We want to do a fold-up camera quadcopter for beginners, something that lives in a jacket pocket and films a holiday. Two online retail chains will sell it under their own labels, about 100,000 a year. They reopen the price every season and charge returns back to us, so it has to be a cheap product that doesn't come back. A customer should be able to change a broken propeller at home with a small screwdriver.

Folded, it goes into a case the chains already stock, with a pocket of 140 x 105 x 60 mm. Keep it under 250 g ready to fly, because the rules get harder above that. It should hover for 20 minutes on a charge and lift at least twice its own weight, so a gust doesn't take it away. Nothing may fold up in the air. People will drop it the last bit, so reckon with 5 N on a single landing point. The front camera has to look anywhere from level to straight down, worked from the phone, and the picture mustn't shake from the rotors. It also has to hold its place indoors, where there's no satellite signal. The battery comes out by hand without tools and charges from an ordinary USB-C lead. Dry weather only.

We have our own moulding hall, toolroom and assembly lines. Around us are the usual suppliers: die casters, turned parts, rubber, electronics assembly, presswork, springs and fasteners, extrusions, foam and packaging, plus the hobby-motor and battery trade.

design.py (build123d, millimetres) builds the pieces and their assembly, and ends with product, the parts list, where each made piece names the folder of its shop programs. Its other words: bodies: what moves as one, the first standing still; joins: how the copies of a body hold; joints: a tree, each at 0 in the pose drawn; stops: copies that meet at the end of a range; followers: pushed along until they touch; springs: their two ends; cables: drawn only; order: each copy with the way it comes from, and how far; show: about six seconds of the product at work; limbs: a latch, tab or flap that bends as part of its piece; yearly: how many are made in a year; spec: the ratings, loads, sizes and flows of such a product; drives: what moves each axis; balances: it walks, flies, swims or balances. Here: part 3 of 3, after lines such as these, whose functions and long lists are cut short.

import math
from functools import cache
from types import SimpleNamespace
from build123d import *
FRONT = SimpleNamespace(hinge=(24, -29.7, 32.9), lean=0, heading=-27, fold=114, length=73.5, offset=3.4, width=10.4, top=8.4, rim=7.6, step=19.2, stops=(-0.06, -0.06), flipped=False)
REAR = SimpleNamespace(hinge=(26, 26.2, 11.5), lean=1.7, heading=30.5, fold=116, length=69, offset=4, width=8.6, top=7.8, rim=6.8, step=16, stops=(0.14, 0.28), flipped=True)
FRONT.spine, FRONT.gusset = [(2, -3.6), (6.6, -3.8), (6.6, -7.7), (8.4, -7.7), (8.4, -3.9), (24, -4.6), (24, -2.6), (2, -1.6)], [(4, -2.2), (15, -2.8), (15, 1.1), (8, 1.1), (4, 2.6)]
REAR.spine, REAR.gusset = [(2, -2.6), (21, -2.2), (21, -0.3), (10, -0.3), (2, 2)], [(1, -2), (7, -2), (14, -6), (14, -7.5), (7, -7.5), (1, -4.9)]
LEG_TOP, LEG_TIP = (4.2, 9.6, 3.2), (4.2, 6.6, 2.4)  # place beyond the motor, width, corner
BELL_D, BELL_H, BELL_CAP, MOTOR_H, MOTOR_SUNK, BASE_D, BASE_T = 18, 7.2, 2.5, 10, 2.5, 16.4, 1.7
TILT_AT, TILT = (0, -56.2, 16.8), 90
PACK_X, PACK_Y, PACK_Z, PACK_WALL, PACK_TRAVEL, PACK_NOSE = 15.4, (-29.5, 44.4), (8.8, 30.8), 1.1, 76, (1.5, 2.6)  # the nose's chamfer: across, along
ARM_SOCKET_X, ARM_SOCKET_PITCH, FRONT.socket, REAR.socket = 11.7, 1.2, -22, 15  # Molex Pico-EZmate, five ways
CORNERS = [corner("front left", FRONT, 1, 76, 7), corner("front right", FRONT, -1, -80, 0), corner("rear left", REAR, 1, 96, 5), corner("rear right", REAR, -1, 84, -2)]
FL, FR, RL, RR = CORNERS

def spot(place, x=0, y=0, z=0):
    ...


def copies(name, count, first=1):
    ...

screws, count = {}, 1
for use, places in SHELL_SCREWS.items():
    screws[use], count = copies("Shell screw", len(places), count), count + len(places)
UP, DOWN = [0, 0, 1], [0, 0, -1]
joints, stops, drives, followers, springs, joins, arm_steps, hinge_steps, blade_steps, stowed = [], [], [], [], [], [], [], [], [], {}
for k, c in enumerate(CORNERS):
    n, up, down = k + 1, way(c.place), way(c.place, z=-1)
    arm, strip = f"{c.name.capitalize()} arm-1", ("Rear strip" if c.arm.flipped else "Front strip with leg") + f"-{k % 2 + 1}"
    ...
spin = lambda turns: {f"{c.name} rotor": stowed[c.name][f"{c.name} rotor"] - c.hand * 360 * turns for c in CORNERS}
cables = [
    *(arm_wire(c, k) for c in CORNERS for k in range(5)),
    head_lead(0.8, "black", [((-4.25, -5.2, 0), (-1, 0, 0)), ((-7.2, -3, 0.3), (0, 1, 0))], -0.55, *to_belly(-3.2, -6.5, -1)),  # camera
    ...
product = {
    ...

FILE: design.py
    "joins": joins + [
        ["Nose mesh-1", "Top cover-1", "glue"], ["Nose mesh-2", "Top cover-1", "glue"], ["Vent mesh-1", "Hull-1", "glue"], ["Vent mesh-2", "Hull-1", "glue"],
        ["Camera window-1", "Camera front-1", "glue"], ["Front camera module-1", "Camera front-1", "glue"], ["Tilt servo-1", "Camera back-1", "glue"], ["Tilt servo output-1", "Left camera drum-1", "press"],
        ["Battery plug-1", "Flight board-1", "solder"], ["Power switch-1", "Flight board-1", "solder"], ["Barometer foam-1", "Flight board-1", "glue"], ["Flow camera-1", "Belly cover-1", "glue"],
        ["Cell-1", "Battery tray-1", "glue"], ["Cell-2", "Cell-1", "glue"], ["Swell pad-1", "Cell-2", "glue"], ["Battery lid-1", "Battery tray-1", "glue"],
        ["Battery bumper-1", "Hull-1", "glue"], ["Battery bumper-2", "Hull-1", "glue"]],
    "cables": cables,
    # An arm's wires are laid before its strip goes on, and its plug is pressed into the board from above; the video module's leads are plugged in with the belly cover beside the hull
    # A rear arm's plug goes up through its hole in the deck before the board is fitted, and the wires are slid back behind the partition
    "order": [
        *arm_steps,
        {"group": "board", "steps": [{"put": ["Flight board-1"]}, {"put": ["Battery plug-1"], "from": DOWN, "travel": 10}, {"put": ["Power switch-1", "Power switch stem-1"], "from": UP, "travel": 8},
                                     {"put": ["Barometer foam-1"], "from": UP, "travel": 8}]},
        {"group": "camera back", "steps": [{"put": ["Camera back-1"]}, {"put": ["Tilt servo-1", "Tilt servo output-1"], "from": [0, -1, 0], "travel": 16}]},
        {"group": "camera", "steps": [
            {"put": ["Camera front-1"]}, {"put": ["Camera window-1"], "from": [0, -1, 0], "travel": 8}, {"put": ["Front camera module-1"], "from": [0, 1, 0], "travel": 16},
            {"put": ["@camera back"], "from": [0, 1, 0], "travel": 16}, {"put": screws["head"], "from": [0, 1, 0], "travel": 18},
            {"put": ["Left camera drum-1"], "from": [1, 0, 0], "travel": 10}, {"put": ["Right camera drum-1"], "from": [-1, 0, 0], "travel": 10}]},
        {"group": "cover", "steps": [{"put": ["Top cover-1"]}, {"put": ["Nose mesh-1", "Nose mesh-2"], "from": DOWN, "travel": 15}, {"put": ["Power button-1"], "from": DOWN, "travel": 15}]},
        {"group": "belly", "steps": [{"put": ["Belly cover-1"]}, {"put": ["Video module-1", "Flow camera-1"], "from": UP, "travel": 25}, {"put": copies("Module screw", 2), "from": UP, "travel": 10}]},
        # The tabs are welded to the module in the open, and folded as it is stood up before the cells.
        {"group": "cells", "steps": [{"put": ["Cell-1"]}, {"put": ["Cell-2"], "from": UP, "travel": 10}, {"put": ["Swell pad-1"], "from": UP, "travel": 10}, {"put": ["Protection module-1"], "from": [0, -1, 0], "travel": 10}]},
        {"group": "battery", "steps": [{"put": ["Battery tray-1"]}, {"put": ["@cells"], "from": UP, "travel": 22}, {"put": ["Battery lid-1"], "from": UP, "travel": 10}]},
        {"put": ["Hull-1"]}, {"put": copies("Vent mesh", 2), "from": UP, "travel": 8}, {"put": copies("Battery bumper", 2), "from": DOWN, "travel": 20},
        *hinge_steps,
        {"put": ["@board"], "from": UP, "travel": 20}, {"put": screws["board"], "from": UP, "travel": 10},
        {"put": copies("Camera damper", 4), "from": UP, "travel": 10}, {"put": ["Camera plate-1"], "from": UP, "travel": 10},
        {"put": ["@camera"], "from": DOWN, "travel": 35}, {"put": screws["drum"], "from": UP, "travel": 10},
        {"put": ["@cover"], "from": UP, "travel": 25}, {"put": screws["cover"], "from": DOWN, "travel": 30},
        {"put": ["@belly"], "from": DOWN, "travel": 25}, {"put": screws["belly"], "from": DOWN, "travel": 28},
        *blade_steps,
        {"put": ["@battery"], "from": [0, 1, 0], "travel": PACK_TRAVEL + 3},
    ],
    "show": [
        {"move": spin(3) | {"camera tilt": TILT}, "seconds": 1.6, "steady": True},
        {"move": spin(6) | {"camera tilt": 0}, "seconds": 1.6, "steady": True},
        {"move": {name: angle for c in CORNERS for name, angle in stowed[c.name].items() if "blade" in name}, "seconds": 0.7},
        {"move": {"rear left arm": REAR.fold, "rear right arm": REAR.fold}, "seconds": 1.1},
        {"move": {"front left arm": FRONT.fold, "front right arm": FRONT.fold}, "seconds": 1.1},
    ],
    "spec": {"grams": 190, "volts": 7.4, "watts": 30, "run_hours": 0.33,
             # a rotor's peak thrust in a gust, and a hard landing on a front leg
             "loads": [{"on": f"Motor base-{k + 1}", "newtons": 1.2, "way": UP, "at": spot(c.motor, z=-MOTOR_H)} for k, c in enumerate(CORNERS)]
             + [{"on": "Front strip with leg-1", "newtons": 5, "way": UP, "at": spot(FL.strip, FRONT.length + LEG_TIP[0], 0, -FRONT.hinge[2])}]},
}
